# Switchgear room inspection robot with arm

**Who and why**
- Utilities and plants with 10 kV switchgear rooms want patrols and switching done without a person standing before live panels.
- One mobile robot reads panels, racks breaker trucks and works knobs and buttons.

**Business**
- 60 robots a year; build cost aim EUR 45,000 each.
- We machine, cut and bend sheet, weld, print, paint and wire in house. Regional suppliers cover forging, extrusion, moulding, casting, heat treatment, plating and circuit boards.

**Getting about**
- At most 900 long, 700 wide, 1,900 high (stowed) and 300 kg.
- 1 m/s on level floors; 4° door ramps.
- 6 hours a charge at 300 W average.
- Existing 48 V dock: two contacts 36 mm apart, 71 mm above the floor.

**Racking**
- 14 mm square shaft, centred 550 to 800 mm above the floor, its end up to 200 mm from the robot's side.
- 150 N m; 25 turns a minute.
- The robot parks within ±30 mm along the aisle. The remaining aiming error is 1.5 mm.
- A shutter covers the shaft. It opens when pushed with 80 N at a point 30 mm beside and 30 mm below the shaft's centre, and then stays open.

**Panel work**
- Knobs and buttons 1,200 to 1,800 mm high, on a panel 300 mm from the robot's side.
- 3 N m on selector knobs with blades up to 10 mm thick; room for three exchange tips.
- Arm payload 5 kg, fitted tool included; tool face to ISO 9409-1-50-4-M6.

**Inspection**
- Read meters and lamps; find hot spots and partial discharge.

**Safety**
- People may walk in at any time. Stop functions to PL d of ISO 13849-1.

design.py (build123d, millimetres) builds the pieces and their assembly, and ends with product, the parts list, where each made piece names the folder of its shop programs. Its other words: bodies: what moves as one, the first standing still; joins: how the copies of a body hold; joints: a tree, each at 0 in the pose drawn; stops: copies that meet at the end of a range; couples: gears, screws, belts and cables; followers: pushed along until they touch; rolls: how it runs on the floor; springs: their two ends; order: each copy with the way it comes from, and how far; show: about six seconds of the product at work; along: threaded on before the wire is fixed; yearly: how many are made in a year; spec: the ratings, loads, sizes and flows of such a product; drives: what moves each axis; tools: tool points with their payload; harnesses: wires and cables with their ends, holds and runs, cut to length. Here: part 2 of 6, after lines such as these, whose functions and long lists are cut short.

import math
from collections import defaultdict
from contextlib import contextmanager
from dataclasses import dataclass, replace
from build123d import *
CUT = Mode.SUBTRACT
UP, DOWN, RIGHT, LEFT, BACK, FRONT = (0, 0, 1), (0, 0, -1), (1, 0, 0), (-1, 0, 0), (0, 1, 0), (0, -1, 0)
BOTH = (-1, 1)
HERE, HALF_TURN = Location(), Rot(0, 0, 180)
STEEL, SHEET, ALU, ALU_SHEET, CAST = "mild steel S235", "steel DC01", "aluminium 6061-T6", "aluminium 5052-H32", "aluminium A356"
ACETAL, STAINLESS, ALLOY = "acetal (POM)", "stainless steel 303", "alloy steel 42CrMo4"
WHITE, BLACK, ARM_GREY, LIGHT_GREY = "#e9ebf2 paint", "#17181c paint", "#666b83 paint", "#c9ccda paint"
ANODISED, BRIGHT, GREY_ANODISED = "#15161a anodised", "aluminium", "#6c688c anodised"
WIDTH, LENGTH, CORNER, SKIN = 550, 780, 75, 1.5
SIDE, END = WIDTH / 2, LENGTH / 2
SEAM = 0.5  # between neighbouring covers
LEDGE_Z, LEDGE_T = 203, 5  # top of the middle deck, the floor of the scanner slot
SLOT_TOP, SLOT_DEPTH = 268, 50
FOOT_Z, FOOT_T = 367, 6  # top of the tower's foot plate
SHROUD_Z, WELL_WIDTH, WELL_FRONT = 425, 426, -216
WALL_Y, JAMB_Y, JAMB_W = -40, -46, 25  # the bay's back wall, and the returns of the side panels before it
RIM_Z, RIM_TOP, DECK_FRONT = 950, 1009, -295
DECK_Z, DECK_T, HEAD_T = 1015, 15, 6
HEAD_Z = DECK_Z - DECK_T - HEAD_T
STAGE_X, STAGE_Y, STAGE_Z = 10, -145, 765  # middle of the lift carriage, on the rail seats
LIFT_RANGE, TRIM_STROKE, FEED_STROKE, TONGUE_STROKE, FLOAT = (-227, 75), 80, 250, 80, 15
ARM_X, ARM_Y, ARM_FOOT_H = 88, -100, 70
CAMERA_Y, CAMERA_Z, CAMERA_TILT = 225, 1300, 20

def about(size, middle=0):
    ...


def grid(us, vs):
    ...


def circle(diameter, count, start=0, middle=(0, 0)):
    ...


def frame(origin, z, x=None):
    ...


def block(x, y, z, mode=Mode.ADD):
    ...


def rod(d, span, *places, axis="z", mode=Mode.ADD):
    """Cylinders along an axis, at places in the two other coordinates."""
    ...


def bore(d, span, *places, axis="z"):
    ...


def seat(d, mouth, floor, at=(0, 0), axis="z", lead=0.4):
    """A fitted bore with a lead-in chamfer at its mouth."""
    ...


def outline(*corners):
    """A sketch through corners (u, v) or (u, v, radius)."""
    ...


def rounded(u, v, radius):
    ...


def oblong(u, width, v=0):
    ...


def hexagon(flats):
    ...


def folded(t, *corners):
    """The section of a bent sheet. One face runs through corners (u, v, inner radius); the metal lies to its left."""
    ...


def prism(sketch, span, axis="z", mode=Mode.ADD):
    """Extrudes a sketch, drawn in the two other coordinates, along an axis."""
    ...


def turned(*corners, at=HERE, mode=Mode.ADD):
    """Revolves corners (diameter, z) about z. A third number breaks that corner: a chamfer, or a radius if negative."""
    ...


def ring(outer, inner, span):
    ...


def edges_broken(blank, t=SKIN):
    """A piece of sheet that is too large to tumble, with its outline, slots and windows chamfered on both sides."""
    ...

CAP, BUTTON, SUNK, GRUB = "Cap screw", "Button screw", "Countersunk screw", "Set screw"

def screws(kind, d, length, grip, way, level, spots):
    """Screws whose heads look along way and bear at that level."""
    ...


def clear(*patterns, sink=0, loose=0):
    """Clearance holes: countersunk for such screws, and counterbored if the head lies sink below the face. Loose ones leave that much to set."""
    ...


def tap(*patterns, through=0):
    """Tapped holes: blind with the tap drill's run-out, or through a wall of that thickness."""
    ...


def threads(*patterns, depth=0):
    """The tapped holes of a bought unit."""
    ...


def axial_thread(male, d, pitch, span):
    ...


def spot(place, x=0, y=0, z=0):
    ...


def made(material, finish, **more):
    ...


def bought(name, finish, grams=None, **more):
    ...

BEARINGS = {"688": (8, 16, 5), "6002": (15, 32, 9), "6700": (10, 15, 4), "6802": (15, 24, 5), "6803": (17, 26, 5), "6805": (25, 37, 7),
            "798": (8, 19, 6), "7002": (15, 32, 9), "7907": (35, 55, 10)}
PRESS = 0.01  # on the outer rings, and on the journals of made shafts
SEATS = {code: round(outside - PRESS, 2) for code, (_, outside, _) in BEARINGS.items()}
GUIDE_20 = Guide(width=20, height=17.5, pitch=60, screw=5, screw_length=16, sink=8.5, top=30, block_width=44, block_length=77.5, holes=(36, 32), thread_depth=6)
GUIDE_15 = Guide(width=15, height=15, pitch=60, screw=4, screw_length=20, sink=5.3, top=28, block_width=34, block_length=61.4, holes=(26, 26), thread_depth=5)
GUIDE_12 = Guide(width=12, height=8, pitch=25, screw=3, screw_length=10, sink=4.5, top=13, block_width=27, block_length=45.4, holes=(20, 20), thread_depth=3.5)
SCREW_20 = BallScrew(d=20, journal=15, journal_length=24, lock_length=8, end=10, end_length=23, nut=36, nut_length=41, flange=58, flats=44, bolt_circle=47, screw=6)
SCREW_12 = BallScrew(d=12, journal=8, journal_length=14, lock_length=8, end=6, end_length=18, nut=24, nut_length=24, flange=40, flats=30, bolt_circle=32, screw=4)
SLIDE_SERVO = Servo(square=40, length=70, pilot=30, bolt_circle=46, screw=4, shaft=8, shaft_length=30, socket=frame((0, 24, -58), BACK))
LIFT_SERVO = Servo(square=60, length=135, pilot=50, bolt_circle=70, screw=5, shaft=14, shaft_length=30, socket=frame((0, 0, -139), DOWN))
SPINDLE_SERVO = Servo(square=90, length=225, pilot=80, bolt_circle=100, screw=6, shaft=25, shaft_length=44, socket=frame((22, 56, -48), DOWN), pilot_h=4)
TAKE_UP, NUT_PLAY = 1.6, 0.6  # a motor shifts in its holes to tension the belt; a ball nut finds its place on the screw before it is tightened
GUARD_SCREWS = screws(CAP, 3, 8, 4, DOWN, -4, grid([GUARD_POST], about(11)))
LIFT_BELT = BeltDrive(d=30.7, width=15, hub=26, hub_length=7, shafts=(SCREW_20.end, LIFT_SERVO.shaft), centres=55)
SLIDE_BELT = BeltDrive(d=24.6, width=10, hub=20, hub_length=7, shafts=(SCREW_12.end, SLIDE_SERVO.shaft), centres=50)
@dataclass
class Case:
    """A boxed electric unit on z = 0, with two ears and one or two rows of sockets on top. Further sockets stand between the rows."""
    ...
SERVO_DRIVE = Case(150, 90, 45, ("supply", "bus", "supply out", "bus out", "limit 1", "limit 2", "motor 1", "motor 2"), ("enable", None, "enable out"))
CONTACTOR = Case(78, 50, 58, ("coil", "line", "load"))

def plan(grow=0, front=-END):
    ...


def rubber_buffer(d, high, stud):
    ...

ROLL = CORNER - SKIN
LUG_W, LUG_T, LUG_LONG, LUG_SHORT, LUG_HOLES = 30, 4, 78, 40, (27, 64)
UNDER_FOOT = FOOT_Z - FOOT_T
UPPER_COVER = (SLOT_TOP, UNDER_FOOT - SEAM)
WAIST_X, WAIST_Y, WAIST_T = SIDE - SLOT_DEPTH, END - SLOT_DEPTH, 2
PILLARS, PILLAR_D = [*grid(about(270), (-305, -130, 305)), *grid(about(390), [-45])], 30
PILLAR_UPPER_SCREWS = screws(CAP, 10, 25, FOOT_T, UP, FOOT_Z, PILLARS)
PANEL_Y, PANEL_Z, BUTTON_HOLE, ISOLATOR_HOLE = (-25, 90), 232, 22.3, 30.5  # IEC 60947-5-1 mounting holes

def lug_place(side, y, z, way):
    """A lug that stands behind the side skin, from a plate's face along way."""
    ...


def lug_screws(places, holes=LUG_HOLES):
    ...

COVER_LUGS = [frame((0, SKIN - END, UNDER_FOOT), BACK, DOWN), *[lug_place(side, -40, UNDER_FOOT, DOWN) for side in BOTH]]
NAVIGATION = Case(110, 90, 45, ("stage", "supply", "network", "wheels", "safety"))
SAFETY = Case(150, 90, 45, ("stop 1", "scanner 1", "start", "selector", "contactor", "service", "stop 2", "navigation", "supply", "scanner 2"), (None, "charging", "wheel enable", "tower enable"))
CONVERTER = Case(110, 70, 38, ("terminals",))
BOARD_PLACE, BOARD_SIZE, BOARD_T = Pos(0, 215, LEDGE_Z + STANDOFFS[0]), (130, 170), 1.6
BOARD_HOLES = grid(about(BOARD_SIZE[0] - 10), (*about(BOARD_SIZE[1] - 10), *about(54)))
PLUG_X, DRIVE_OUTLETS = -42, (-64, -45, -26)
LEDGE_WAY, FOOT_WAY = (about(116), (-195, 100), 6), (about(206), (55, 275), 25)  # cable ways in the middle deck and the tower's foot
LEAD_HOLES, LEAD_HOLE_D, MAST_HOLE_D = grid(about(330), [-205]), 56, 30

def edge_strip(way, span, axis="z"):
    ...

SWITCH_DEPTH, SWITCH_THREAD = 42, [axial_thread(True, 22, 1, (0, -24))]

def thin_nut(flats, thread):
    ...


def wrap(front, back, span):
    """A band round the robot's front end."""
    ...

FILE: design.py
def upper_cover_blank():
    with BuildPart() as cover:
        wrap(-END, -SEAM / 2, UPPER_COVER)
        clear(lug_screws(COVER_LUGS))
    return cover.part


@made(SHEET, WHITE)
def make_upper_cover():
    return edges_broken(upper_cover_blank())


@made(SHEET, WHITE)
def make_cover_soffit():
    span = (SLOT_TOP, SLOT_TOP + SKIN)
    with BuildPart() as soffit:
        prism(plan(-SKIN), span)
        prism(rounded(about(2 * WAIST_X + 3), about(2 * WAIST_Y + 3), CORNER - SLOT_DEPTH), span, mode=CUT)
        block(about(WIDTH), (-SEAM / 2, END), span, CUT)
    return soffit.part


@bought("navigation controller 24 V 25 W with IMU", "#2b2e36 paint", 700)
def make_navigation_controller():
    return NAVIGATION.case()


@bought("safety controller 24 V 6 W, two channels, PL d", "#e0b81c plastic", 450)
def make_safety_controller():
    return SAFETY.case()


@bought("DC-DC converter 48 V to 24 V 240 W", "aluminium", 550)
def make_converter():
    return CONVERTER.case()


@bought("safety contactor 60 V 50 A, two poles and a mirror contact, 24 V coil with suppressor", "grey plastic", 420)
def make_contactor():
    return CONTACTOR.case()


@made("FR4", "green")
def make_distribution_board():
    with BuildPart() as board:
        block(about(BOARD_SIZE[0]), about(BOARD_SIZE[1]), (0, BOARD_T))
        bore(3.2, (0, BOARD_T), *BOARD_HOLES)
        for y in DRIVE_OUTLETS:  # pegs of the Mega-Fit headers
            bore(3, (0, BOARD_T), *grid([PLUG_X - 6.025], about(12.34, y)))
    return board.part


@bought("large washer ISO 7093 M8, 24 x 2", "stainless steel", 6, material="stainless steel")
def make_hatch_washer():
    return ring(24, 8.4, (0, 2))


# ---------------------------------------------------------------- tower

POST, POST_WALL, POST_H = 40, 4, HEAD_Z - FOOT_Z
PANEL_LEVELS, DOOR_X, HOLE_OFFSET = (530, 695, 860), 170, 10.5
FRONT_POST = (SIDE - SKIN - POST / 2, WALL_Y + SKIN + POST / 2)
REAR_POST = (DOOR_X, END - SKIN - POST / 2)
WALL_HOLES = grid(about(2 * (FRONT_POST[0] - HOLE_OFFSET)), PANEL_LEVELS)
PLATE_T, PLATE_WAY = 4, ((-30, 50), (642, 672), 10)  # the lift motor's cable passes here
PLATE_Y = WALL_Y + SKIN + POST + PLATE_T  # the face of the electronics plate
WALL_SCREWS = screws(BUTTON, 4, 8, SKIN, FRONT, WALL_Y, WALL_HOLES)
PLATE_SCREWS = screws(BUTTON, 4, 8, PLATE_T, BACK, PLATE_Y, WALL_HOLES)
SIDE_SCREWS = {side: screws(BUTTON, 4, 8, SKIN, (side, 0, 0), side * SIDE, grid([FRONT_POST[1]], PANEL_LEVELS)) for side in BOTH}
REAR_SCREWS = screws(BUTTON, 4, 8, SKIN, BACK, END, grid(about(2 * (DOOR_X + HOLE_OFFSET)), PANEL_LEVELS))
DOOR_SCREWS = screws(BUTTON, 4, 8, SKIN, BACK, END, grid(about(2 * (DOOR_X - HOLE_OFFSET)), PANEL_LEVELS))
SHROUD_LUGS = [lug_place(side, y, FOOT_Z, UP) for side in BOTH for y in (-280, -90)]
RIM_LUGS = [lug_place(side, y, HEAD_Z, DOWN) for side in BOTH for y in (-195, -90)]
SHROUD_SCREWS, RIM_SCREWS = (lug_screws(lugs, LUG_HOLES[:1]) for lugs in (SHROUD_LUGS, RIM_LUGS))
DECK_SCREWS = screws(SUNK, 6, 20, DECK_T - 1, UP, DECK_Z - 1, [*grid(about(500), (-200, 290)), (-30, -105), (190, -105), (88, 0), (88, -271)])
ARM_FOOT = frame((ARM_X, ARM_Y, DECK_Z), UP, LEFT)
FOOT_SCREWS = screws(CAP, 8, 25, 12, UP, 12, circle(160, 4, 45))
FOOT_DOWELS = circle(160, 2, 90)
HOSE_D, THIN_HOSE_D, HOSE_GLAND, CABLE_GLAND = 26, 13, Pos(-206, 36, DECK_Z), Pos(-166, 36, DECK_Z)
DECK_STOP_PLACE, ANTENNAS = Pos(-200, 185, DECK_Z), [Pos(x, 325, DECK_Z) for x in about(96)]
DECK_POCKET, DECK_PANEL = 42, 5  # pockets under stop button and antennas, and what they leave of the deck
HOSE_THREAD, THIN_HOSE_THREAD, GLAND_PITCH, GLAND_THREAD_LENGTH = 25, 20, 1.5, 12  # EN 60423 conduit threads
PEDESTAL_PLACE, PEDESTAL_D, PEDESTAL_H = Pos(0, CAMERA_Y, DECK_Z), 104, 165
PEDESTAL_SCREWS = screws(CAP, 5, 25, DECK_T, DOWN, -DECK_T, circle(PEDESTAL_D - 12, 4, 45))
CAMERA_SCREWS = screws(CAP, 5, 16, 6, UP, PEDESTAL_H + 6, circle(PEDESTAL_D - 12, 2))
RACK_X, RACK_Y, RACK_PITCH = 200, 210, 73  # far enough behind the arm's foot that the hand clears the shoulder over the first nest
RACK_PLACES, RACK_SIZE, RACK_FORK_T = [Pos(RACK_X, RACK_Y + RACK_PITCH * k, DECK_Z) for k in (-1.5, -0.5, 0.5, 1.5)], (44, 70, 25), 3
JAW_D, JAW_FLATS, JAW_BODY, NEST_SHIFT = 30, 24, 20, 19  # a tool is lowered into its nest, shifted under the fork, and left there as the chuck lifts
RACK_SCREWS = screws(CAP, 4, 40, RACK_SIZE[2] + RACK_FORK_T, UP, RACK_SIZE[2] + RACK_FORK_T, [(-15, -28), (15, 28)])
LOUVRE_Y, LOUVRE_Z, LOUVRE_COUNT, LOUVRE_PITCH = 182, 875, 10, 12
FAN_PLACE, FAN = frame((SIDE - SKIN, LOUVRE_Y, LOUVRE_Z), LEFT, BACK), 120
FAN_SCREWS = screws(BUTTON, 4, 8, SKIN, DOWN, -SKIN, grid(about(105), about(105)))
DISPLAY_PLACE, DISCHARGE_PLACE = frame((SIDE, 165, 692), RIGHT, BACK), frame((SIDE, 200, 442), RIGHT, BACK)
FITTING_SCREWS = screws(BUTTON, 4, 8, SKIN, DOWN, -SKIN, grid(about(46), [0]))
WALL_GROMMETS, GROMMET_D = [(-208, 465), (STAGE_X, 650)], 46
WELL_SCREWS = screws(BUTTON, 4, 8, SKIN, FRONT, WALL_Y, grid(about(2 * (FRONT_POST[0] - HOLE_OFFSET)), [395]))
TIE_BARS, TIE_BAR_D = grid(about(224), [200]), 10

ARM_CONTROLLER = Case(190, 120, 80, ("supply", "network", "arm"), ("enable",))
VISION = Case(170, 100, 60, ("wrist camera", "tool camera", "pan-tilt", "supply", "network", "sensor", "fan", "display"))
ROUTER = Case(150, 66, 32, ("aerial 1", "supply", "navigation", "vision", "aerial 2", "arm"))
STAGE_DRIVES = [frame((-125, PLATE_Y, z), BACK, RIGHT) for z in (570, 695, 820)]
TOWER_UNITS = {name: (case, frame((112, PLATE_Y, z), BACK, RIGHT))
               for name, case, z in (("Arm controller", ARM_CONTROLLER, 580), ("Vision computer", VISION, 725), ("Radio router", ROUTER, 845))}


@made(STEEL, BLACK)
def make_tower_foot():
    with BuildPart() as foot:
        prism(plan(), (UNDER_FOOT, FOOT_Z))
        prism(rounded(*FOOT_WAY), (UNDER_FOOT, FOOT_Z), mode=CUT)
        prism(rounded(about(56, STAGE_X), (-178, -68), 20), (UNDER_FOOT, FOOT_Z), mode=CUT)  # the lift's belt is changed through it
        clear(PILLAR_UPPER_SCREWS)
    return foot.part


def tube(across, along, wall, length):
    prism(rounded(about(across), about(along), 1.5 * wall), (0, length))
    prism(rounded(about(across - 2 * wall), about(along - 2 * wall), 0.5 * wall), (0, length), mode=CUT)


@made(STEEL, BLACK)
def make_front_post():
    with BuildPart() as post:
        tube(POST, POST, POST_WALL, POST_H)
        tap(*[s.seen_from(Pos(*FRONT_POST, FOOT_Z)) for s in (WALL_SCREWS, PLATE_SCREWS, SIDE_SCREWS[1], WELL_SCREWS, WELL_SCREWS.moved(Pos(0, 2 * FRONT_POST[1]) * HALF_TURN))], through=POST_WALL)
    return post.part


@made(STEEL, BLACK)
def make_rear_post():
    with BuildPart() as post:
        tube(POST, POST, POST_WALL, POST_H)
        tap(*[s.seen_from(Pos(*REAR_POST, FOOT_Z)) for s in (REAR_SCREWS, DOOR_SCREWS)], through=POST_WALL)
    return post.part


@made(STEEL, BLACK)
def make_tie_bar():  # the looms are tied to it
    with BuildPart() as bar:
        rod(TIE_BAR_D, (0, POST_H))
    return bar.part


@made(STEEL, BLACK)
def make_tower_head():
    with BuildPart() as head:
        prism(plan(-SKIN, DECK_FRONT), (0, HEAD_T))
        prism(rounded(about(456), (-250, -160), 16), (0, HEAD_T), mode=CUT)
        for window in ((-228, -124), about(200), (124, 228)):
            prism(rounded(window, (12, 344), 16), (0, HEAD_T), mode=CUT)
        tap(DECK_SCREWS.seen_from(Pos(0, 0, HEAD_Z)), through=HEAD_T)
    return head.part


def deck_blank():
    top, span = Pos(0, 0, DECK_Z), (-DECK_T, 0)
    with BuildPart() as deck:
        prism(plan(-2, DECK_FRONT), span)
        for d, places in ((BUTTON_HOLE, [DECK_STOP_PLACE, *ANTENNAS]), (HOSE_THREAD, [HOSE_GLAND]), (THIN_HOSE_THREAD, [CABLE_GLAND]), (40, [PEDESTAL_PLACE])):
            bore(d, span, *[spot(p)[:2] for p in places])
        for at in FOOT_DOWELS:
            seat(6, 0, -DECK_T, spot(ARM_FOOT, *at)[:2])
        clear(DECK_SCREWS.seen_from(top), sink=1)
        clear(PEDESTAL_SCREWS.moved(PEDESTAL_PLACE).seen_from(top))
        tap(FOOT_SCREWS.moved(ARM_FOOT).seen_from(top), RACK_SCREWS.moved(*RACK_PLACES).seen_from(top), through=DECK_T)
    return deck.part


@made(ALU, ANODISED)
def make_deck():
    with BuildPart() as deck:
        add(deck_blank())
        bore(DECK_POCKET, (-DECK_T, -DECK_PANEL), *[spot(p)[:2] for p in (DECK_STOP_PLACE, *ANTENNAS)])
    return deck.part


def deck_rim_blank():
    with BuildPart() as rim:
        wrap(DECK_FRONT, WALL_Y - SEAM, (0, RIM_TOP - RIM_Z))
        clear(RIM_SCREWS.seen_from(Pos(0, 0, RIM_Z)))
    return rim.part


@made(SHEET, WHITE)
def make_deck_rim():
    return edges_broken(deck_rim_blank())


def shroud_band_blank():
    with BuildPart() as band:
        wrap(-END, WALL_Y - SEAM, (FOOT_Z, SHROUD_Z - SKIN))
        clear(SHROUD_SCREWS)
    return band.part


@made(SHEET, WHITE)
def make_shroud_band():
    return edges_broken(shroud_band_blank())


def shroud_top_blank():
    with BuildPart() as top:
        prism(plan(), (-SKIN, 0))
        block(about(2 * WIDTH), (WALL_Y - SEAM, LENGTH), (-SKIN, 0), CUT)
        prism(rounded(about(WELL_WIDTH), (WELL_FRONT, 0), 3), (-SKIN, 0), mode=CUT)
    return top.part


@made(SHEET, WHITE)
def make_shroud_top():
    return edges_broken(shroud_top_blank())


@made(SHEET, WHITE)
def make_bay_wall():
    span = (WALL_Y, WALL_Y + SKIN)
    with BuildPart() as wall:
        prism(rounded(about(WIDTH - 4), (SHROUD_Z - SKIN, HEAD_Z - SEAM), 2), span, "y")
        bore(GROMMET_D, span, *WALL_GROMMETS, axis="y")
        bore(9, span, *[spot(p)[::2] for p in (*LIMIT_PLACES, *HOLDER_SCREWS.moved(*WALL_HOLDERS).places)], axis="y")
        clear(WALL_SCREWS, TROUGH_SCREWS, SENSOR_RAIL_SCREWS)
    return wall.part


@made(SHEET, BLACK)
def make_well_plate():
    with BuildPart() as plate:
        prism(rounded(about(WIDTH - 4), (FOOT_Z + SEAM, SHROUD_Z - SKIN - SEAM), 2), (WALL_Y, WALL_Y + SKIN), "y")
        for x, _ in PILLARS[-2:]:
            prism(rounded(about(22, x), about(26, FOOT_Z), 4), about(4, WALL_Y), "y", CUT)  # over a pillar's screw
        clear(WELL_SCREWS)
    return plate.part


def open_grommet(hole, t):
    inside, lip = hole - 6, hole + 4
    with BuildPart() as grommet:
        turned((inside, -2), (lip, -2), (lip, 0), (hole, 0), (hole, t), (lip, t), (lip, t + 2), (inside, t + 2))
    return grommet.part


@bought("open edge grommet for a 46 hole in 1.5 sheet", "black rubber", 4, material="rubber EPDM")
def make_grommet():
    return open_grommet(GROMMET_D, SKIN)


@bought("open edge grommet for a 56 hole in 5 plate", "black rubber", 6, material="rubber EPDM")
def make_deck_grommet():
    return open_grommet(LEAD_HOLE_D, LEDGE_T)


@bought("open edge grommet for a 30 hole in 8 plate", "black rubber", 4, material="rubber EPDM")
def make_mast_grommet():
    return open_grommet(MAST_HOLE_D, BACK_T)


def side_panel():
    span = (FOOT_Z, RIM_TOP)
    prism(folded(SKIN, (SIDE - JAMB_W, JAMB_Y), (SIDE, JAMB_Y, 2), (SIDE, END, ROLL), (DOOR_X + SEAM / 2, END)), span)
    for heights in ((FOOT_Z, SHROUD_Z + SEAM), (RIM_Z - SEAM, RIM_TOP)):
        block((0, WIDTH), (JAMB_Y, WALL_Y), heights, CUT)
    for k in range(LOUVRE_COUNT):
        prism(oblong(about(90, LOUVRE_Y), 6, LOUVRE_Z + (k - (LOUVRE_COUNT - 1) / 2) * LOUVRE_PITCH), about(6, SIDE), "x", CUT)
    clear(SIDE_SCREWS[1], REAR_SCREWS)


def right_panel_blank():
    with BuildPart() as panel:
        side_panel()
        bore(16, about(6, SIDE), *[spot(p)[1:] for p in (DISPLAY_PLACE, DISCHARGE_PLACE)], axis="x")
        clear(FAN_SCREWS.moved(FAN_PLACE), FITTING_SCREWS.moved(DISPLAY_PLACE, DISCHARGE_PLACE))
    return panel.part


@made(SHEET, WHITE)
def make_right_panel():
    return edges_broken(right_panel_blank())


def left_panel_blank():
    with BuildPart() as panel:
        side_panel()
        mirror(about=Plane.YZ, mode=Mode.REPLACE)
    return panel.part


@made(SHEET, WHITE)
def make_left_panel():
    return edges_broken(left_panel_blank())


@made(SHEET, WHITE)
def make_rear_panel():
    with BuildPart() as panel:
        prism(rounded(about(2 * DOOR_X - SEAM), (FOOT_Z, RIM_TOP), 2), (END - SKIN, END), "y")
        clear(DOOR_SCREWS)
    return panel.part


@made(ALU_SHEET, BRIGHT)
def make_electronics_plate():
    span = (PLATE_Y - PLATE_T, PLATE_Y)
    with BuildPart() as plate:
        prism(rounded(about(510), (505, 885), 6), span, "y")
        prism(rounded(*PLATE_WAY), span, "y", CUT)
        clear(PLATE_SCREWS)
        tap(SERVO_DRIVE.screws.moved(*STAGE_DRIVES), *[case.screws.moved(place) for case, place in TOWER_UNITS.values()], through=PLATE_T)
    return plate.part


@bought("grommet edge strip for 4 plate, 200 long", "black rubber", 2, material="rubber EPDM")
def make_plate_edge_strip():
    return edge_strip(PLATE_WAY, (PLATE_Y - PLATE_T, PLATE_Y), "y")


@bought("DC arm controller 48 V 600 W", "#2b2e36 paint", 1900)
def make_arm_controller():
    return ARM_CONTROLLER.case()


@bought("fanless vision computer 24 V 60 W", "#15161a anodised", 1400)
def make_vision_computer():
    return VISION.case()


@bought("radio router with Ethernet switch 24 V 8 W", "#3a4a66 paint", 420)
def make_radio_router():
    return ROUTER.case()


@bought("fan 120 x 25, 24 V 3 W, with M4 inserts", "black plastic", 150, threads=threads(FAN_SCREWS))
def make_fan():
    with BuildPart() as fan:
        prism(rounded(about(FAN), about(FAN), 6), (0, 25))
        bore(FAN - 4, (0, 25))
        rod(42, (2, 25))
        with Locations(Pos(0, 0, 24) * Rot(0, 0, 45), Pos(0, 0, 24) * Rot(0, 0, -45)):
            Box(FAN, 5, 2)
        with Locations(*[Rot(0, 0, 360 * k / 7) * Pos(36, 0, 12) * Rot(35, 0, 0) for k in range(7)]):
            Box(38, 18, 1.5)
        tap(FAN_SCREWS)
    return fan.part


@bought("status display 24 V 1 W, 70 x 46", "black plastic", 60, threads=threads(FITTING_SCREWS))
def make_status_display():
    with BuildPart() as display:
        prism(rounded(about(70), about(46), 4), (0, 12))
        block(about(34), about(34), (11.5, 12), CUT)
        rod(10, (-4, 0))
        tap(FITTING_SCREWS)
    return display.part


@bought("ultrasonic partial discharge sensor 24 V 2 W", "black plastic", 260, threads=threads(FITTING_SCREWS))
def make_discharge_sensor():
    with BuildPart() as sensor:
        prism(outline((-35, -46, 4), (35, -46, 4), (35, 46, 30), (-35, 46, 30)), (0, 12))
        turned((0, 12), (50, 12), (50, 26, 2), (38, 26), (38, 32), (46, 42), (40, 42), (24, 32), (0, 32), at=Pos(0, -8))
        rod(10, (-4, 0))
        tap(FITTING_SCREWS)
    return sensor.part


def gland(thread, flats, high, inside):
    with BuildPart() as fitting:
        turned((0, -GLAND_THREAD_LENGTH), (thread, -GLAND_THREAD_LENGTH), (thread, 0), (flats - 1, 0), (flats - 1, high, -3), (0, high))
        prism(hexagon(flats), (0, 5))
        bore(inside, (-GLAND_THREAD_LENGTH, high))
    return fitting.part


@bought("conduit fitting M25 x 1.5 for 26 mm hose", "black plastic", 20, material="PA6", threads=[axial_thread(True, HOSE_THREAD, GLAND_PITCH, (0, -GLAND_THREAD_LENGTH))])
def make_hose_gland():
    with BuildPart() as fitting:
        add(gland(HOSE_THREAD, 32, 22, 19))
        bore(HOSE_D, (4, 22))
    return fitting.part


@bought("conduit fitting M20 x 1.5 for 13 mm hose", "black plastic", 14, material="PA6", threads=[axial_thread(True, THIN_HOSE_THREAD, GLAND_PITCH, (0, -GLAND_THREAD_LENGTH))])
def make_cable_gland():
    return gland(THIN_HOSE_THREAD, 27, 12, THIN_HOSE_D)


@bought("conduit lock nut M25 x 1.5", "nickel", 9, material="brass", threads=[axial_thread(False, HOSE_THREAD, GLAND_PITCH, (0, 4))])
def make_gland_nut():
    return thin_nut(30, HOSE_THREAD)


@bought("stub antenna 2.4 and 5 GHz, M22 stud", "black plastic", 45, threads=SWITCH_THREAD)
def make_antenna():
    with BuildPart() as antenna:
        turned((0, -30), (7, -30), (7, -24), (22, -24), (22, 0), (27, 0), (27, 5), (18, 8), (14, 66, -5), (0, 66))
    return antenna.part


@made(ACETAL, "#3a3c48 plastic")
def make_tool_rack():  # one nest for each of the wrist's exchange tools
    across, along, high = RACK_SIZE
    with BuildPart() as rack:
        prism(rounded(about(across), about(along), 5), (0, high))
        prism(Rot(0, 0, 90) * oblong(about(JAW_D + 1 + NEST_SHIFT), JAW_D + 1), (high - JAW_BODY - 1, high), mode=CUT)
        clear(RACK_SCREWS)
    return rack.part


@made(ALU_SHEET, ANODISED)
def make_rack_fork():  # its slot takes a tool by the flats
    across, along, high = RACK_SIZE
    span = (high, high + RACK_FORK_T)
    with BuildPart() as fork:
        prism(rounded(about(across), about(along), 5), span)
        prism(rounded(about(JAW_FLATS + 0.6), (-NEST_SHIFT / 2, (NEST_SHIFT + JAW_D + 1) / 2), 4), span, mode=CUT)
        bore(JAW_D + 2, span, (0, -NEST_SHIFT / 2))
        clear(RACK_SCREWS)
    return fork.part


@made(ALU, WHITE)
def make_camera_pedestal():
    with BuildPart() as pedestal:
        turned((PEDESTAL_D - 24, 0), (PEDESTAL_D, 0, 0.5), (PEDESTAL_D, PEDESTAL_H, 0.5), (PEDESTAL_D - 24, PEDESTAL_H))
        tap(PEDESTAL_SCREWS, CAMERA_SCREWS)
    return pedestal.part


PAN_TILT = "pan-tilt camera 24 V 30 W, zoom and thermal pods, worm gear servos with encoders"
TILT_H, POD_D, POD_LENGTH, POD_Y, VISOR_ARC = CAMERA_Z - DECK_Z, 90, 140, 84, 130


@bought(PAN_TILT, WHITE, 900)
def make_camera_base():
    with BuildPart() as base:
        turned((0, -4), (14, -4), (14, 0), (PEDESTAL_D, 0), (PEDESTAL_D, 6), (78, 6), (78, 40), (40, 40), (40, 60), (0, 60), at=Pos(0, 0, PEDESTAL_H))
        clear(CAMERA_SCREWS)
    return base.part


@bought(PAN_TILT, WHITE, 1700)
def make_camera_turret():
    low = PEDESTAL_H + 40.1
    with BuildPart() as turret:
        rod(78, (low, low + 24))
        prism(outline((-39, low + 24), (39, low + 24), (39, TILT_H + 42, 36), (-39, TILT_H + 42, 36)), about(74), "y")
        bore(40.1, (low, low + 20))
        bore(36.1, about(74), (0, TILT_H), axis="y")
    return turret.part


@bought(PAN_TILT, WHITE, 2100)
def make_camera_head():
    back, front = about(POD_LENGTH)
    with BuildPart() as head:
        rod(36, about(2 * POD_Y), axis="y")
        for side in BOTH:
            rod(60, (side * 37.1, side * POD_Y), axis="y")
            turned((0, back), (POD_D, back, -16), (POD_D, front, -4), (0, front), at=frame((0, side * POD_Y, 0), RIGHT))
            visor = Pos(0, side * POD_Y) * Rot(90 - VISOR_ARC / 2, 0, 0)
            revolve(visor * outline((back + 30, POD_D / 2 - 1), (front + 14, POD_D / 2 - 1), (front + 14, POD_D / 2 + 2), (back + 30, POD_D / 2 + 2)), Axis.X.located(visor), VISOR_ARC)
    return head.part


@bought(PAN_TILT, "black plastic", 10, material="PA6")
def make_camera_wiper():  # parked beside the zoom pod's window
    with BuildPart() as wiper:
        rod(11, (0, 7), (-22, 27))
        block((-22, 20), about(5, 27), (0, 5))
    return wiper.part


@bought(PAN_TILT, "black glass", 15, material="glass")
def make_camera_window():
    with BuildPart() as window:
        rod(44, (0, 2))
    return window.part


# ---------------------------------------------------------------- lift, drawn about the middle of its carriage

STAGE = Pos(STAGE_X, STAGE_Y, STAGE_Z)
RAIL_X, UPRIGHT, UPRIGHT_WALL, SKIM = 83, (50, 90), 6, 1  # the seats of the rails and of the mast's back are milled SKIM deep in the welded tower
MAST_X, MAST_BACK, BACK_T, CHEEK_T = RAIL_X + UPRIGHT[0] / 2, UPRIGHT[1] - 2 * SKIM, 8, 3
UPRIGHT_PLACES = [Pos(x, MAST_BACK / 2, FOOT_Z - STAGE_Z) for x in about(2 * RAIL_X)]
MAST_SPAN, BACK_SPAN, MAST_LEVELS = (-385, 220), (-358, 190), (-330, -90, 170)
LIFT_RAIL_LENGTH, LIFT_RAIL_Z = 520, -77
LIFT_RAILS = [frame((x, 0, LIFT_RAIL_Z), FRONT, UP) for x in about(2 * RAIL_X)]
LIFT_BLOCKS = [frame((x, 0, z), FRONT, UP) for x, z in grid(about(2 * RAIL_X), about(96))]
LIFT_RAIL_SCREWS = GUIDE_20.rail_screws(LIFT_RAIL_LENGTH).moved(*LIFT_RAILS)
LIFT_BLOCK_SCREWS = GUIDE_20.block_screws(7, 12).moved(*LIFT_BLOCKS)
BACK_SCREWS = screws(CAP, 6, 16, BACK_T, BACK, MAST_BACK + BACK_T, grid(about(2 * RAIL_X), MAST_LEVELS))
CHEEK_SCREWS = {side: screws(BUTTON, 4, 8, CHEEK_T, (side, 0, 0), side * (MAST_X + CHEEK_T), grid([MAST_BACK / 2], (-360, 200))) for side in BOTH}
LIFT_AXIS = (0, -6)
LIFT_MOTOR_AXIS = (0, LIFT_AXIS[1] + LIFT_BELT.centres)
LIFT_SHOULDER, TOP_BLOCK, TOP_BLOCK_EARS = -326, (110, 146), 17
LOWER_BLOCK = (LIFT_SHOULDER - SCREW_20.journal_length, LIFT_SHOULDER)
LIFT_SCREW_PLACE, LIFT_NUT_PLACE = Pos(*LIFT_AXIS, LIFT_SHOULDER), Pos(*LIFT_AXIS, -22)
LIFT_GUARD_PLACE = frame((*LIFT_AXIS, LOWER_BLOCK[0]), UP, BACK)
LIFT_MOTOR_PLACE = frame((*LIFT_MOTOR_AXIS, LOWER_BLOCK[0] + 8), DOWN, RIGHT)
LIFT_MOTOR_SCREWS = LIFT_SERVO.flange_screws(8, 16).moved(LIFT_MOTOR_PLACE)
LOWER_BLOCK_SCREWS = screws(CAP, 6, 20, BACK_T, BACK, MAST_BACK + BACK_T, grid(about(90), about(12, sum(LOWER_BLOCK) / 2)))
TOP_BLOCK_SCREWS = screws(CAP, 8, 80, MAST_BACK - TOP_BLOCK_EARS, FRONT, TOP_BLOCK_EARS, grid(about(88), about(18, sum(TOP_BLOCK) / 2)))
SLAB = 12  # the stage's plates
CARRIAGE_X, CARRIAGE_H = 115, 188
CARRIAGE_Y = (-GUIDE_20.top - SLAB, -GUIDE_20.top)
NUT_HOUSING_SCREWS = screws(CAP, 6, 16, 5.5, FRONT, CARRIAGE_Y[1] - 5.5, grid(about(56), about(24, -2)))
TROUGH_X, TROUGH_W, TROUGH_T, TROUGH_SPAN, SENSOR_X = -211, 50, 4, (495, 970), -176
TROUGH_SCREWS = screws(BUTTON, 4, 6, SKIN, BACK, WALL_Y + SKIN, grid([TROUGH_X], (520, 920)))
SENSOR_RAIL_SCREWS = screws(BUTTON, 4, 8, SKIN, BACK, WALL_Y + SKIN, grid([SENSOR_X], (520, 860)))
FLAG_Y, FLAG_Z, FLAG_T = (50, 83), (CARRIAGE_H / 2, CARRIAGE_H / 2 + 12), 2
FLAG_SCREWS = screws(BUTTON, 4, 8, FLAG_T, UP, FLAG_Z[0] + FLAG_T, grid([-CARRIAGE_X - SLAB / 2], (56, 70)))
TRIP, OVERRUN = 2, 4  # past either end of the lift's range, its switch trips, and then the wings meet the buffers
LIMIT_PLACES = [frame((SENSOR_X, WALL_Y - 8, STAGE_Z + edge + end + side * TRIP), FRONT, UP) for side, edge, end in zip(BOTH, FLAG_Z, LIFT_RANGE)]
LIFT_BUFFER_D, LIFT_BUFFER_H = 20, 15
BUFFER_SEATS = [STAGE_Z + end + side * (CARRIAGE_H / 2 + OVERRUN + LIFT_BUFFER_H) for side, end in zip(BOTH, LIFT_RANGE)]
LIFT_BUFFERS = [[frame((x, y, z), way) for x in about(248, STAGE_X)] for y, z, way in zip((-165, -140), BUFFER_SEATS, (UP, DOWN))]
LIMIT_SCREWS = screws(CAP, 3, 16, 10, UP, 10, grid(about(16), [0]))


@made(STEEL, BLACK)
def make_mast_upright():
    half, face, rise = GUIDE_20.width / 2, MAST_BACK / 2, STAGE_Z - FOOT_Z
    with BuildPart() as upright:
        tube(*UPRIGHT, UPRIGHT_WALL, POST_H)
        prism(rounded((-half, half + 1), about(LIFT_RAIL_LENGTH + 14, LIFT_RAIL_Z + rise), 6), (-face - SKIM, -face), "y", CUT)  # the rail is pushed against the left edge
        block(about(UPRIGHT[0]), (face, face + SKIM), (BACK_SPAN[0] + rise - 2, BACK_SPAN[1] + rise + 2), CUT)
        tap(LIFT_RAIL_SCREWS.seen_from(UPRIGHT_PLACES[0]), BACK_SCREWS.seen_from(UPRIGHT_PLACES[0]),
            *[CHEEK_SCREWS[side].seen_from(place) for side, place in zip(BOTH, UPRIGHT_PLACES)], through=UPRIGHT_WALL)
    return upright.part


def buffer_post(length):
    with BuildPart() as post:
        rod(LIFT_BUFFER_D, (-length, 0))
        tap(screws(CAP, 6, 10, 0, UP, 0, [(0, 0)]))
    return post.part


@made(STEEL, BLACK)
def make_lower_buffer_post():
    return buffer_post(BUFFER_SEATS[0] - FOOT_Z)


@made(STEEL, BLACK)
def make_upper_buffer_post():
    return buffer_post(HEAD_Z - BUFFER_SEATS[1])

@bought("rubber buffer 20 x 15, stud M6 x 10", "black rubber", 11, material="rubber NR", threads=[axial_thread(True, 6, 1, (0, -10))])
def make_lift_buffer():
    return rubber_buffer(LIFT_BUFFER_D, LIFT_BUFFER_H, 10)


@made(ALU, "#232838 paint")
def make_mast_back():
    span = (MAST_BACK, MAST_BACK + BACK_T)
    with BuildPart() as back:
        prism(rounded(about(2 * MAST_X - 10), BACK_SPAN, 4), span, "y")
        bore(MAST_HOLE_D, span, (0, WALL_GROMMETS[1][1] - STAGE_Z), axis="y")
        clear(BACK_SCREWS, LOWER_BLOCK_SCREWS)
        tap(TOP_BLOCK_SCREWS, through=BACK_T)
    return back.part


@made(ALU_SHEET, WHITE)
def make_mast_cheek():
    with BuildPart() as cheek:
        prism(rounded((-27, MAST_BACK), MAST_SPAN, 3), (MAST_X, MAST_X + CHEEK_T), "x")
        clear(CHEEK_SCREWS[1])
    return cheek.part


LIFT_GUIDE = "profile rail and carriage 20, standard, 520 long, 17.8 kN"


@bought(LIFT_GUIDE, "ground steel", 1150, material="bearing steel")
def make_lift_rail():
    return GUIDE_20.rail(LIFT_RAIL_LENGTH)


@bought(LIFT_GUIDE, "ground steel", 300, material="bearing steel", threads=GUIDE_20.threads)
def make_lift_block():
    return GUIDE_20.carriage()


LIFT_BALL_SCREW = "ball screw and nut 20 x 5, thread 436 long, 15.2 kN"


@bought(LIFT_BALL_SCREW, "bright steel", 1080, material="bearing steel", threads=SCREW_20.lock_thread)
def make_lift_screw():
    return SCREW_20.shaft(TOP_BLOCK[0] - LIFT_SHOULDER, tail=13)


@bought(LIFT_BALL_SCREW, "grey steel", 338, material="bearing steel")
def make_lift_nut():
    return SCREW_20.ball_nut()


def lock_nut(flats, thread, high, collar):
    with BuildPart() as nut:
        rod(collar, (-0.8, 0))
        prism(hexagon(flats), (-high, -0.8))
        bore(thread, (-high, 0))
    return nut.part


@bought("bearing lock nut M15 x 1", "blackened steel", 10, material="steel", threads=[axial_thread(False, 15, 1, (0, -5.5))])
def make_lift_lock_nut():
    return lock_nut(22, 15, 5.5, collar=19.5)


@bought("bearing lock nut M8 x 1", "blackened steel", 3, material="steel", threads=[axial_thread(False, 8, 1, (0, -4.5))])
def make_slide_lock_nut():
    return lock_nut(13, 8, 4.5, collar=10.4)


@made(ALU, ANODISED)
def make_lower_bearing_block():
    low, high = LOWER_BLOCK
    outside, width = SEATS["7002"], BEARINGS["7002"][2]
    with BuildPart() as housing:
        block(about(110), (-28, MAST_BACK), LOWER_BLOCK)
        prism(rounded(about(68), (LIFT_MOTOR_AXIS[1] - 32, MAST_BACK + 20), 6), (low + 8, high), mode=CUT)
        bore(round(outside) - 4, LOWER_BLOCK, LIFT_AXIS)
        seat(outside, high, high - width, LIFT_AXIS)
        seat(outside, low, low + width, LIFT_AXIS)
        seat(LIFT_SERVO.pilot + TAKE_UP, low + 8, low, LIFT_MOTOR_AXIS)
        clear(LIFT_MOTOR_SCREWS, loose=TAKE_UP)
        tap(LOWER_BLOCK_SCREWS, GUARD_SCREWS.moved(LIFT_GUARD_PLACE))
    return housing.part


@made(ALU, GREY_ANODISED)
def make_top_bearing_block():
    outside, width = SEATS["6002"], BEARINGS["6002"][2]
    side = [(29, -27, 4), (29, TOP_BLOCK_EARS, 8.2), (53, TOP_BLOCK_EARS, 2), (53, MAST_BACK)]
    with BuildPart() as housing:
        prism(outline(*side, *[(-x, *rest) for x, *rest in side[::-1]]), TOP_BLOCK)
        bore(round(outside) - 4, TOP_BLOCK, LIFT_AXIS)
        seat(outside, TOP_BLOCK[0], TOP_BLOCK[0] + width + 1, LIFT_AXIS)
        clear(TOP_BLOCK_SCREWS)
    return housing.part


LIFT_MOTOR = "servo motor 48 V 400 W, 1.27 N m, multi-turn absolute encoder, 1.3 N m brake"


@bought(LIFT_MOTOR, "grey paint", 1650, threads=LIFT_SERVO.threads)
def make_lift_motor():
    return LIFT_SERVO.case()


@bought(LIFT_MOTOR, "bright steel", 46)
def make_lift_motor_shaft():
    return LIFT_SERVO.output(keyed=True)


@bought("timing pulley HTD 5M, 20 teeth, 15 mm belt, hub and one flange, bore 10 with keyway", "aluminium", 34, material="aluminium", threads=LIFT_BELT.threads(SCREW_20.end))
def make_lift_pulley():
    return LIFT_BELT.pulley(SCREW_20.end)


@bought("timing pulley HTD 5M, 20 teeth, 15 mm belt, hub and one flange, bore 14 with keyway", "aluminium", 32, material="aluminium", threads=LIFT_BELT.threads(LIFT_SERVO.shaft))
def make_lift_motor_pulley():
    return LIFT_BELT.pulley(LIFT_SERVO.shaft)


@bought("timing belt HTD 5M, 210 long, 15 wide", "black rubber", 12, material="rubber CR")
def make_lift_belt():
    return LIFT_BELT.belt()


@made("PA12", "black plastic")
def make_lift_guard():
    return LIFT_BELT.guard()


@made(ALU, ANODISED)
def make_lift_nut_housing():
    low = LIFT_NUT_PLACE.position.Z
    with BuildPart() as housing:
        block(about(70), (CARRIAGE_Y[1], LIFT_AXIS[1] + 23), (low, low + 40))
        seat(SCREW_20.nut + NUT_PLAY, low, low + 40, LIFT_AXIS)
        tap(NUT_HOUSING_SCREWS, SCREW_20.nut_screws.moved(LIFT_NUT_PLACE))
    return housing.part


@made(ALU, ANODISED)
def make_carriage_plate():
    with BuildPart() as plate:
        block(about(2 * CARRIAGE_X), CARRIAGE_Y, about(CARRIAGE_H))
        clear(LIFT_BLOCK_SCREWS, NUT_HOUSING_SCREWS, sink=SLAB)
        tap(*WING_SCREWS.values())
    return plate.part


def hose_trough_blank():
    left, right = about(TROUGH_W, TROUGH_X)
    with BuildPart() as trough:
        prism(folded(TROUGH_T, (right, WALL_Y - 24), (right, WALL_Y, TROUGH_T), (left, WALL_Y, TROUGH_T), (left, WALL_Y - 24)), TROUGH_SPAN)
        tap(TROUGH_SCREWS, HOLDER_SCREWS.moved(*WALL_HOLDERS), through=TROUGH_T)
    return trough.part


@made(ALU_SHEET, BLACK)
def make_hose_trough():
    return edges_broken(hose_trough_blank(), TROUGH_T)


@made(ALU, ANODISED)
def make_sensor_rail():
    with BuildPart() as rail:
        block(about(16, SENSOR_X), (WALL_Y - 8, WALL_Y), TROUGH_SPAN)
        bore(9, (WALL_Y - 8, WALL_Y), *[spot(p)[::2] for p in LIMIT_PLACES], axis="y")
        tap(SENSOR_RAIL_SCREWS, LIMIT_SCREWS.moved(*LIMIT_PLACES), through=8)
    return rail.part


@bought("cable bush for a 9 hole, 10 long", "black rubber", 0.3, material="rubber EPDM")
def make_cable_bush():
    with BuildPart() as bush:
        turned((7, 0), (9, 0), (9, -8 - SKIN), (12, -8 - SKIN), (12, -9 - SKIN), (7, -9 - SKIN))
    return bush.part


@bought("photoelectric limit switch 24 V, 30 x 14 x 10", "black plastic", 12)
def make_limit_switch():
    with BuildPart() as switch:
        block(about(30), about(14), (0, 10))
        clear(LIMIT_SCREWS)
    return switch.part


@made(ALU_SHEET, BRIGHT)
def make_limit_flag():  # its lip passes 4 before the switches
    with BuildPart() as flag:
        prism(folded(FLAG_T, (FLAG_Y[0], FLAG_Z[0]), (FLAG_Y[1], FLAG_Z[0], FLAG_T), (FLAG_Y[1], FLAG_Z[1])), (SENSOR_X - STAGE_X - 6, -CARRIAGE_X), "x")
        clear(FLAG_SCREWS)
    return flag.part


# ---------------------------------------------------------------- trim slide and feed slide

WING_X = (CARRIAGE_X, CARRIAGE_X + SLAB)
WING_Y = (-56, 102)
TRIM_RAIL_Z, TRIM_RAIL_LENGTH, TRIM_BLOCK_Y, ARM_T = 70, WING_Y[1] - WING_Y[0], 63, 10
WING_SCREW_PITCH = 43  # the row spans the whole joint, which holds the racking torque by friction
WING_SCREWS = {side: screws(CAP, 6, 20, 5.5, (side, 0, 0), side * (WING_X[0] + 5.5), grid([sum(CARRIAGE_Y) / 2], [k * WING_SCREW_PITCH for k in range(-2, 3)])) for side in BOTH}
TRIM_RAILS = [frame((side * WING_X[1], sum(WING_Y) / 2, z), (side, 0, 0), BACK) for side in BOTH for z in about(2 * TRIM_RAIL_Z)]
TRIM_BLOCKS = [rail * Pos(TRIM_BLOCK_Y - sum(WING_Y) / 2, 0) for rail in TRIM_RAILS]
TRIM_RAIL_SCREWS = GUIDE_20.rail_screws(TRIM_RAIL_LENGTH)  # with the feed run out, the right pair of blocks takes most of the racking torque
TRIM_ARM_X = WING_X[1] + GUIDE_20.top + ARM_T  # outer face of the arms
TIE_T = 4
FEED_Y, FEED_X, FEED_H = (-72, -60), (-TRIM_ARM_X - 2, 232), 180
TRIM_BLOCK_SCREWS = [GUIDE_20.block_screws(ARM_T + TIE_T, 18).moved(*TRIM_BLOCKS[:2]), GUIDE_20.block_screws(ARM_T, 14).moved(*TRIM_BLOCKS[2:])]
TRIM_ARM_SCREWS = screws(CAP, 5, 20, 6, LEFT, FEED_Y[1] - 6 - TRIM_BLOCK_Y, grid(about(24), [GUIDE_20.top + ARM_T / 2]))
DRIVE_BLOCK_W, HOLDER_SIDE = 44, 18
TRIM_SCREW_PLACE = frame((-WING_X[1] - DRIVE_BLOCK_W / 2, 60, -SLIDE_BELT.centres / 2), FRONT, UP)  # x points to the motor
FEED_SCREW_PLACE = frame((207, FEED_Y[0] - 17, 0), LEFT, BACK)
TRIM_THREAD, FEED_THREAD = TRIM_STROKE + 38, FEED_STROKE + 44
TRIM_END_SCREW = screws(BUTTON, 5, 8, 1, UP, TRIM_THREAD + 1, [(0, 0)])  # its washer keeps the nut from running off
TRIM_NUT_PLACE = TRIM_SCREW_PLACE * frame((0, 0, SCREW_12.nut_length + 1), DOWN, LEFT)  # y points to the holder's seat
FEED_NUT_PLACE = FEED_SCREW_PLACE * frame((0, 0, SCREW_12.nut_length + FEED_STROKE + 3), DOWN, FRONT)
SLIDE_MOTOR_PLACE = frame((SLIDE_BELT.centres, 0, 0), DOWN, BACK)
SLIDE_MOTOR_SCREWS = SLIDE_SERVO.flange_screws(9, 16).moved(SLIDE_MOTOR_PLACE)
DRIVE_FACE_SCREWS = screws(CAP, 4, 16, 8, DOWN, -8, grid([23], about(32)))
DRIVE_SIDE_SCREWS = screws(CAP, 4, 50, DRIVE_BLOCK_W, BACK, DRIVE_BLOCK_W / 2, grid((-13, 14), [-SCREW_12.journal_length / 2]))
NUT_HOLDER_SCREWS = screws(CAP, 4, 12, TIE_T, BACK, HOLDER_SIDE + TIE_T, grid(about(35), (5, 19)))
FEED_RAIL_LENGTH, FEED_RAIL_Z = 395, 62
FEED_RAILS = [frame((sum(FEED_X) / 2, FEED_Y[0], z), FRONT, RIGHT) for z in about(2 * FEED_RAIL_Z)]
FEED_BLOCKS = [frame((x, FEED_Y[0], z), FRONT, RIGHT) for z in about(2 * FEED_RAIL_Z) for x in (-133, -52)]
FEED_RAIL_SCREWS = GUIDE_15.rail_screws(FEED_RAIL_LENGTH).moved(*FEED_RAILS)
FEED_BLOCK_SCREWS = GUIDE_15.block_screws(8, 12).moved(*FEED_BLOCKS)
TAIL_PLACE = FEED_SCREW_PLACE * Pos(0, 0, FEED_THREAD)
TAIL_SCREWS = screws(CAP, 4, 16, 7, RIGHT, 24, grid(about(28), [6]))
HOLDER_H, HOLDER_SCREWS = 20, screws(BUTTON, 4, 8, 4, UP, 4, grid(about(26), [0]))
WALL_HOLDERS = [frame((WALL_GROMMETS[0][0], WALL_Y - TROUGH_T, z), FRONT, UP) for z in (560, 640)]
SLIDE_HOLDER = frame((-TRIM_ARM_X - TIE_T, -36, -20), LEFT, DOWN)


@bought("holder for 26 mm hose, two screws", "black plastic", 12, material="PA6")
def make_hose_holder():
    with BuildPart() as holder:
        prism(rounded(about(38), about(16), 4), (0, 4))
        block(about(14), about(16), (0, HOLDER_H))
        rod(HOSE_D + 8, about(14), (0, HOLDER_H), axis="x")
        bore(HOSE_D, about(14), (0, HOLDER_H), axis="x")
        clear(HOLDER_SCREWS)
    return holder.part


@made(ALU, ANODISED)
def make_left_wing():
    with BuildPart() as wing:
        block((-WING_X[1], -WING_X[0]), WING_Y, about(CARRIAGE_H))
        clear(WING_SCREWS[-1], sink=SLAB)
        tap(TRIM_RAIL_SCREWS.moved(*TRIM_RAILS[:2]), DRIVE_SIDE_SCREWS.moved(TRIM_SCREW_PLACE), through=SLAB)
        tap(FLAG_SCREWS)
    return wing.part


@made(ALU, ANODISED)
def make_right_wing():
    with BuildPart() as wing:
        block(WING_X, WING_Y, about(CARRIAGE_H))
        clear(WING_SCREWS[1], sink=SLAB)
        tap(TRIM_RAIL_SCREWS.moved(*TRIM_RAILS[2:]), through=SLAB)
    return wing.part


TRIM_GUIDE = f"profile rail and carriage 20, standard, {TRIM_RAIL_LENGTH} long, 17.8 kN"
SLIDE_GUIDE = "profile rail and carriage 15, standard, cut to length, 11.4 kN"


@bought(TRIM_GUIDE, "ground steel", 350, material="bearing steel")
def make_trim_rail():
    return GUIDE_20.rail(TRIM_RAIL_LENGTH)


@bought(TRIM_GUIDE, "ground steel", 300, material="bearing steel", threads=GUIDE_20.threads)
def make_trim_block():
    return GUIDE_20.carriage()


@bought(SLIDE_GUIDE, "ground steel", 570, material="bearing steel")
def make_feed_rail():
    return GUIDE_15.rail(FEED_RAIL_LENGTH)


@bought(SLIDE_GUIDE, "ground steel", 180, material="bearing steel", threads=GUIDE_15.threads)
def make_slide_block():
    return GUIDE_15.carriage()


@made(ALU, ANODISED)
def make_trim_arm():
    with BuildPart() as arm:
        block((FEED_Y[1] - TRIM_BLOCK_Y, 27), about(GUIDE_20.block_width), (GUIDE_20.top, GUIDE_20.top + ARM_T))
        clear(GUIDE_20.block_screws(ARM_T, 14))
        tap(TRIM_ARM_SCREWS)
    return arm.part


@made(ALU_SHEET, ANODISED)
def make_tie_plate():
    span, drive_y = (-TRIM_ARM_X - TIE_T, -TRIM_ARM_X), TRIM_SCREW_PLACE.position.Y - 0.5
    motor_y = drive_y - SLIDE_SERVO.length - 2.5
    with BuildPart() as plate:
        prism(rounded((FEED_Y[1] + 2, TRIM_BLOCK_Y + 27), about(FEED_H + 5), 4), span, "x")
        prism(outline((100, -44), (drive_y, -44, 1), (drive_y, 3, 3), (motor_y, 3, 3), (motor_y, 47.5, 3), (100, 47.5)), span, "x", CUT)  # round the trim drive
        clear(TRIM_BLOCK_SCREWS[0], NUT_HOLDER_SCREWS.moved(TRIM_NUT_PLACE))
        tap(HOLDER_SCREWS.moved(SLIDE_HOLDER), through=TIE_T)
    return plate.part


SLIDE_BALL_SCREW = "ball screw and nut 12 x 5, cut to length, 6 kN"


@bought(SLIDE_BALL_SCREW, "bright steel", 105, material="bearing steel", threads=SCREW_12.lock_thread + threads(TRIM_END_SCREW))
def make_trim_screw():
    with BuildPart() as shaft:
        add(SCREW_12.shaft(TRIM_THREAD))
        tap(TRIM_END_SCREW)
    return shaft.part


@bought(SLIDE_BALL_SCREW, "bright steel", 255, material="bearing steel", threads=SCREW_12.lock_thread)
def make_feed_screw():
    return SCREW_12.shaft(FEED_THREAD, tail=7)


@bought(SLIDE_BALL_SCREW, "grey steel", 125, material="bearing steel")
def make_slide_nut():
    return SCREW_12.ball_nut()


@made(ALU, ANODISED)
def make_slide_drive_block():
    back = -SCREW_12.journal_length
    outside, width = SEATS["798"], BEARINGS["798"][2]
    with BuildPart() as housing:
        block((-17, SLIDE_BELT.centres + 22), about(DRIVE_BLOCK_W), (back, 0))
        bore(round(outside) - 2, (back, 0))
        seat(outside, 0, -width)
        seat(outside, back, back + width)
        seat(SLIDE_SERVO.pilot + TAKE_UP, 0, back, (SLIDE_BELT.centres, 0))
        clear(SLIDE_MOTOR_SCREWS, sink=8, loose=TAKE_UP)
        clear(DRIVE_FACE_SCREWS, DRIVE_SIDE_SCREWS, sink=8)
        tap(GUARD_SCREWS.moved(Pos(0, 0, back)))
    return housing.part


@made(ALU, ANODISED)
def make_slide_nut_holder():
    with BuildPart() as holder:
        block(about(DRIVE_BLOCK_W), (-15.5, HOLDER_SIDE), (0, SCREW_12.nut_length))
        seat(SCREW_12.nut + NUT_PLAY, 0, SCREW_12.nut_length)
        tap(SCREW_12.nut_screws, NUT_HOLDER_SCREWS)
    return holder.part


@made(ALU, ANODISED)
def make_feed_tail_block():
    outside, width = SEATS["688"], BEARINGS["688"][2]
    with BuildPart() as housing:
        block((-13, 17), about(38), (0, SLAB))
        bore(round(outside) - 2, (0, SLAB))
        seat(outside, 0, width + 0.5)
        tap(TAIL_SCREWS)
    return housing.part


SLIDE_MOTOR = "servo motor 48 V 100 W, 0.32 N m, multi-turn absolute encoder"


@bought(SLIDE_MOTOR, "black paint", 460, threads=SLIDE_SERVO.threads)
def make_slide_motor():
    return SLIDE_SERVO.case()


@bought(SLIDE_MOTOR, "bright steel", 12)
def make_slide_motor_shaft():
    return SLIDE_SERVO.output(keyed=True)


@bought("timing pulley T5, 16 teeth, 10 mm belt, hub and one flange, bore 6 with keyway", "aluminium", 18, material="aluminium", threads=SLIDE_BELT.threads(SCREW_12.end))
def make_slide_pulley():
    return SLIDE_BELT.pulley(SCREW_12.end)


@bought("timing pulley T5, 16 teeth, 10 mm belt, hub and one flange, bore 8 with keyway", "aluminium", 17, material="aluminium", threads=SLIDE_BELT.threads(SLIDE_SERVO.shaft))
def make_slide_motor_pulley():
    return SLIDE_BELT.pulley(SLIDE_SERVO.shaft)


@bought("timing belt T5, 180 long, 10 wide", "black rubber", 5, material="rubber CR")
def make_slide_belt():
    return SLIDE_BELT.belt()


@made("PA12", "black plastic")
def make_slide_guard():
    return SLIDE_BELT.guard()


@made(ALU, ANODISED)
def make_feed_plate():
    with BuildPart() as plate:
        block(FEED_X, FEED_Y, about(FEED_H))
        prism(rounded((FEED_SCREW_PLACE.position.X, FEED_X[1] + 10), about(DRIVE_BLOCK_W + 12), 6), FEED_Y, "y", CUT)
        bore(20, FEED_Y, spot(TRIM_SCREW_PLACE)[::2], axis="y")
        clear(TRIM_ARM_SCREWS.moved(*TRIM_BLOCKS), TAIL_SCREWS.moved(TAIL_PLACE), sink=8)
        tap(FEED_RAIL_SCREWS, through=SLAB)
        tap(DRIVE_FACE_SCREWS.moved(FEED_SCREW_PLACE))
    return plate.part


# ---------------------------------------------------------------- racking module

SADDLE_Y, SADDLE_X, SADDLE_Z = (-114, FEED_Y[0] - GUIDE_15.top), (-162, 135), (-97, 88)
SPINDLE_AXIS, BRACKET_X = (SADDLE_Y[0] - 47, -13), (90, SADDLE_X[1])
SPINDLE_PLACE = frame((BRACKET_X[0], *SPINDLE_AXIS), RIGHT, BACK)  # on the gear's flange
SPINDLE_MOTOR_SCREWS = SPINDLE_SERVO.flange_screws(18, 30).moved(SPINDLE_PLACE)
BRACKET_SCREWS = screws(CAP, 8, 20, 5.5, BACK, SADDLE_Y[0] + 5.5, grid([sum(BRACKET_X) / 2], (-36, 40, 66)))
SPINDLE_BEARINGS, SLEEVE_SHOULDER, SEAL = (14, 27), 37, (40, 55, 7)  # back to back about a rib; the lock nut preloads them against the sleeve's shoulder
SLEEVE_START, SLEEVE_PITCH, SPLINE_CORE, SPLINE_W = 5, 1.5, 21, 5  # ISO 14 spline 6 x 21 x 25
SLEEVE_JOURNAL, SLEEVE_THREAD_END, SEAL_TRACK_END = BEARINGS["7907"][0] + PRESS, SPINDLE_BEARINGS[0] + 2, 49  # journal and seal track are ground
SLEEVE_D, SLEEVE_END, CAP_END, SOCKET_D, SOCKET_END, SOCKET_SQUARE = 56, 97, 109, 26, 175, 14  # 14 mm square of a 10 kV breaker truck
# The socket's hexagon head slides in the sleeve, and is loose enough to tilt: its mouth finds a shaft 2 off centre. The spring squares it against the cap
SOCKET_HEX, HEX_PLAY, HEX_LENGTH, WOBBLE, SPRING_ROOM = 32, 0.5, 16, 1.5, 25
SOCKET_PIVOT, PLUNGER_START = SLEEVE_END - HEX_LENGTH / 2, SPINDLE_SERVO.shaft_length + SPRING_ROOM
HEX_FLOOR = SLEEVE_END - HEX_LENGTH - FLOAT - 2
SLEEVE_CAP_SCREWS = screws(CAP, 3, 20, CAP_END - SLEEVE_END, UP, CAP_END, circle(40, 3, 30))
NOSE_T = 3
TOOL_CAMERA_PLACE = frame((BRACKET_X[1] + NOSE_T, SPINDLE_AXIS[0], 52), RIGHT, BACK)
TOOL_CAMERA_SCREWS = screws(CAP, 3, 16, 10, DOWN, -10, grid(about(24), [0]))
NOSE_CAMERA_SCREWS = replace(TOOL_CAMERA_SCREWS, length=8, grip=NOSE_T).moved(TOOL_CAMERA_PLACE * Pos(0, 0, TOOL_CAMERA_SCREWS.grip - NOSE_T))
NOSE_SCREWS = screws(BUTTON, 4, 12, NOSE_T, RIGHT, BRACKET_X[1] + NOSE_T, [(SPINDLE_AXIS[0] + y, z) for y, z in ((-37, -13), (-37, 50), (25, 53))])
COVER_X, COVER_FRONT, COVER_Z, COVER_STEP, COVER_WALL = (-148, BRACKET_X[1]), SADDLE_Y[0] - 105, (-100, 99), 60, 3
COVER_SCREWS = screws(BUTTON, 4, 12, COVER_WALL, DOWN, COVER_Z[0], grid((-92, 90), [sum(SADDLE_Y) / 2]))
COVER_TOP_SCREWS = screws(BUTTON, 4, 12, COVER_WALL, UP, SADDLE_Z[1] + COVER_WALL, grid((30, 90), [sum(SADDLE_Y) / 2]))
COVER_POST, COVER_POST_H = (-14, -59.5), 100
COVER_FRONT_SCREWS = screws(BUTTON, 4, 12, SADDLE_Y[0] - COVER_POST_H - COVER_FRONT, FRONT, COVER_FRONT, [COVER_POST, (116, -53)])
TONGUE_Z, TONGUE_T, TONGUE_RAIL_LENGTH = -76, 5, 130
TONGUE_RAIL = frame((68, SADDLE_Y[0], TONGUE_Z), FRONT, RIGHT)
TONGUE_BLOCK, TONGUE_OUT = TONGUE_RAIL * Pos(-41, 0), 72  # drawn back from there, the tongue ends 60 behind the socket's mouth
TONGUE_RAIL_SCREWS = GUIDE_12.rail_screws(TONGUE_RAIL_LENGTH).moved(TONGUE_RAIL)
TONGUE_SCREWS = GUIDE_12.block_screws(TONGUE_T, 8)
ROD_SCREW = screws(CAP, 3, 8, TONGUE_T, UP, GUIDE_12.top + TONGUE_T, [(-29, 0)])
CYLINDER_SCREWS = screws(CAP, 3, 10, 3, UP, 3, grid((-112, -44), [-14]))
CYLINDER_SPAN, ROD_H = (-142, -36), 11
MODULE_HOLDER = frame((-145, SADDLE_Y[0], 70), FRONT, RIGHT) * Rot(0, 0, 50)
SQUARE, SQUARE_DEPTH, SQUARE_CORNER, SOCKET_MOUTH = SOCKET_SQUARE + 0.5, 26, 0.3, 24
SOCKET_SPRING_D, SOCKET_SPRING_WIRE, SOCKET_SPRING_FREE = 18, 1.2, 40


@made(ALU, ANODISED)
def make_saddle():
    with BuildPart() as saddle:
        block(SADDLE_X, SADDLE_Y, SADDLE_Z)
        block(SADDLE_X, (FEED_SCREW_PLACE.position.Y - HOLDER_SIDE, SADDLE_Y[1]), about(DRIVE_BLOCK_W + 4), CUT)
        clear(FEED_BLOCK_SCREWS, BRACKET_SCREWS, NUT_HOLDER_SCREWS.moved(FEED_NUT_PLACE), sink=10)
        tap(TONGUE_RAIL_SCREWS, CYLINDER_SCREWS.moved(TONGUE_BLOCK), COVER_SCREWS, COVER_TOP_SCREWS, HOLDER_SCREWS.moved(MODULE_HOLDER),
            screws(CAP, 4, 8, 0, FRONT, SADDLE_Y[0], [COVER_POST]))
    return saddle.part


@bought(f"hexagon standoff M4 x {COVER_POST_H}, male-female", "zinc steel", 33, material="steel",
        threads=[axial_thread(True, 4, 0.7, (0, -8)), axial_thread(False, 4, 0.7, (COVER_POST_H, COVER_POST_H - 10))])
def make_cover_post():
    with BuildPart() as post:
        prism(hexagon(7), (0, COVER_POST_H))
        rod(4, (-8, 0))
        bore(4, (COVER_POST_H - 10, COVER_POST_H))
    return post.part
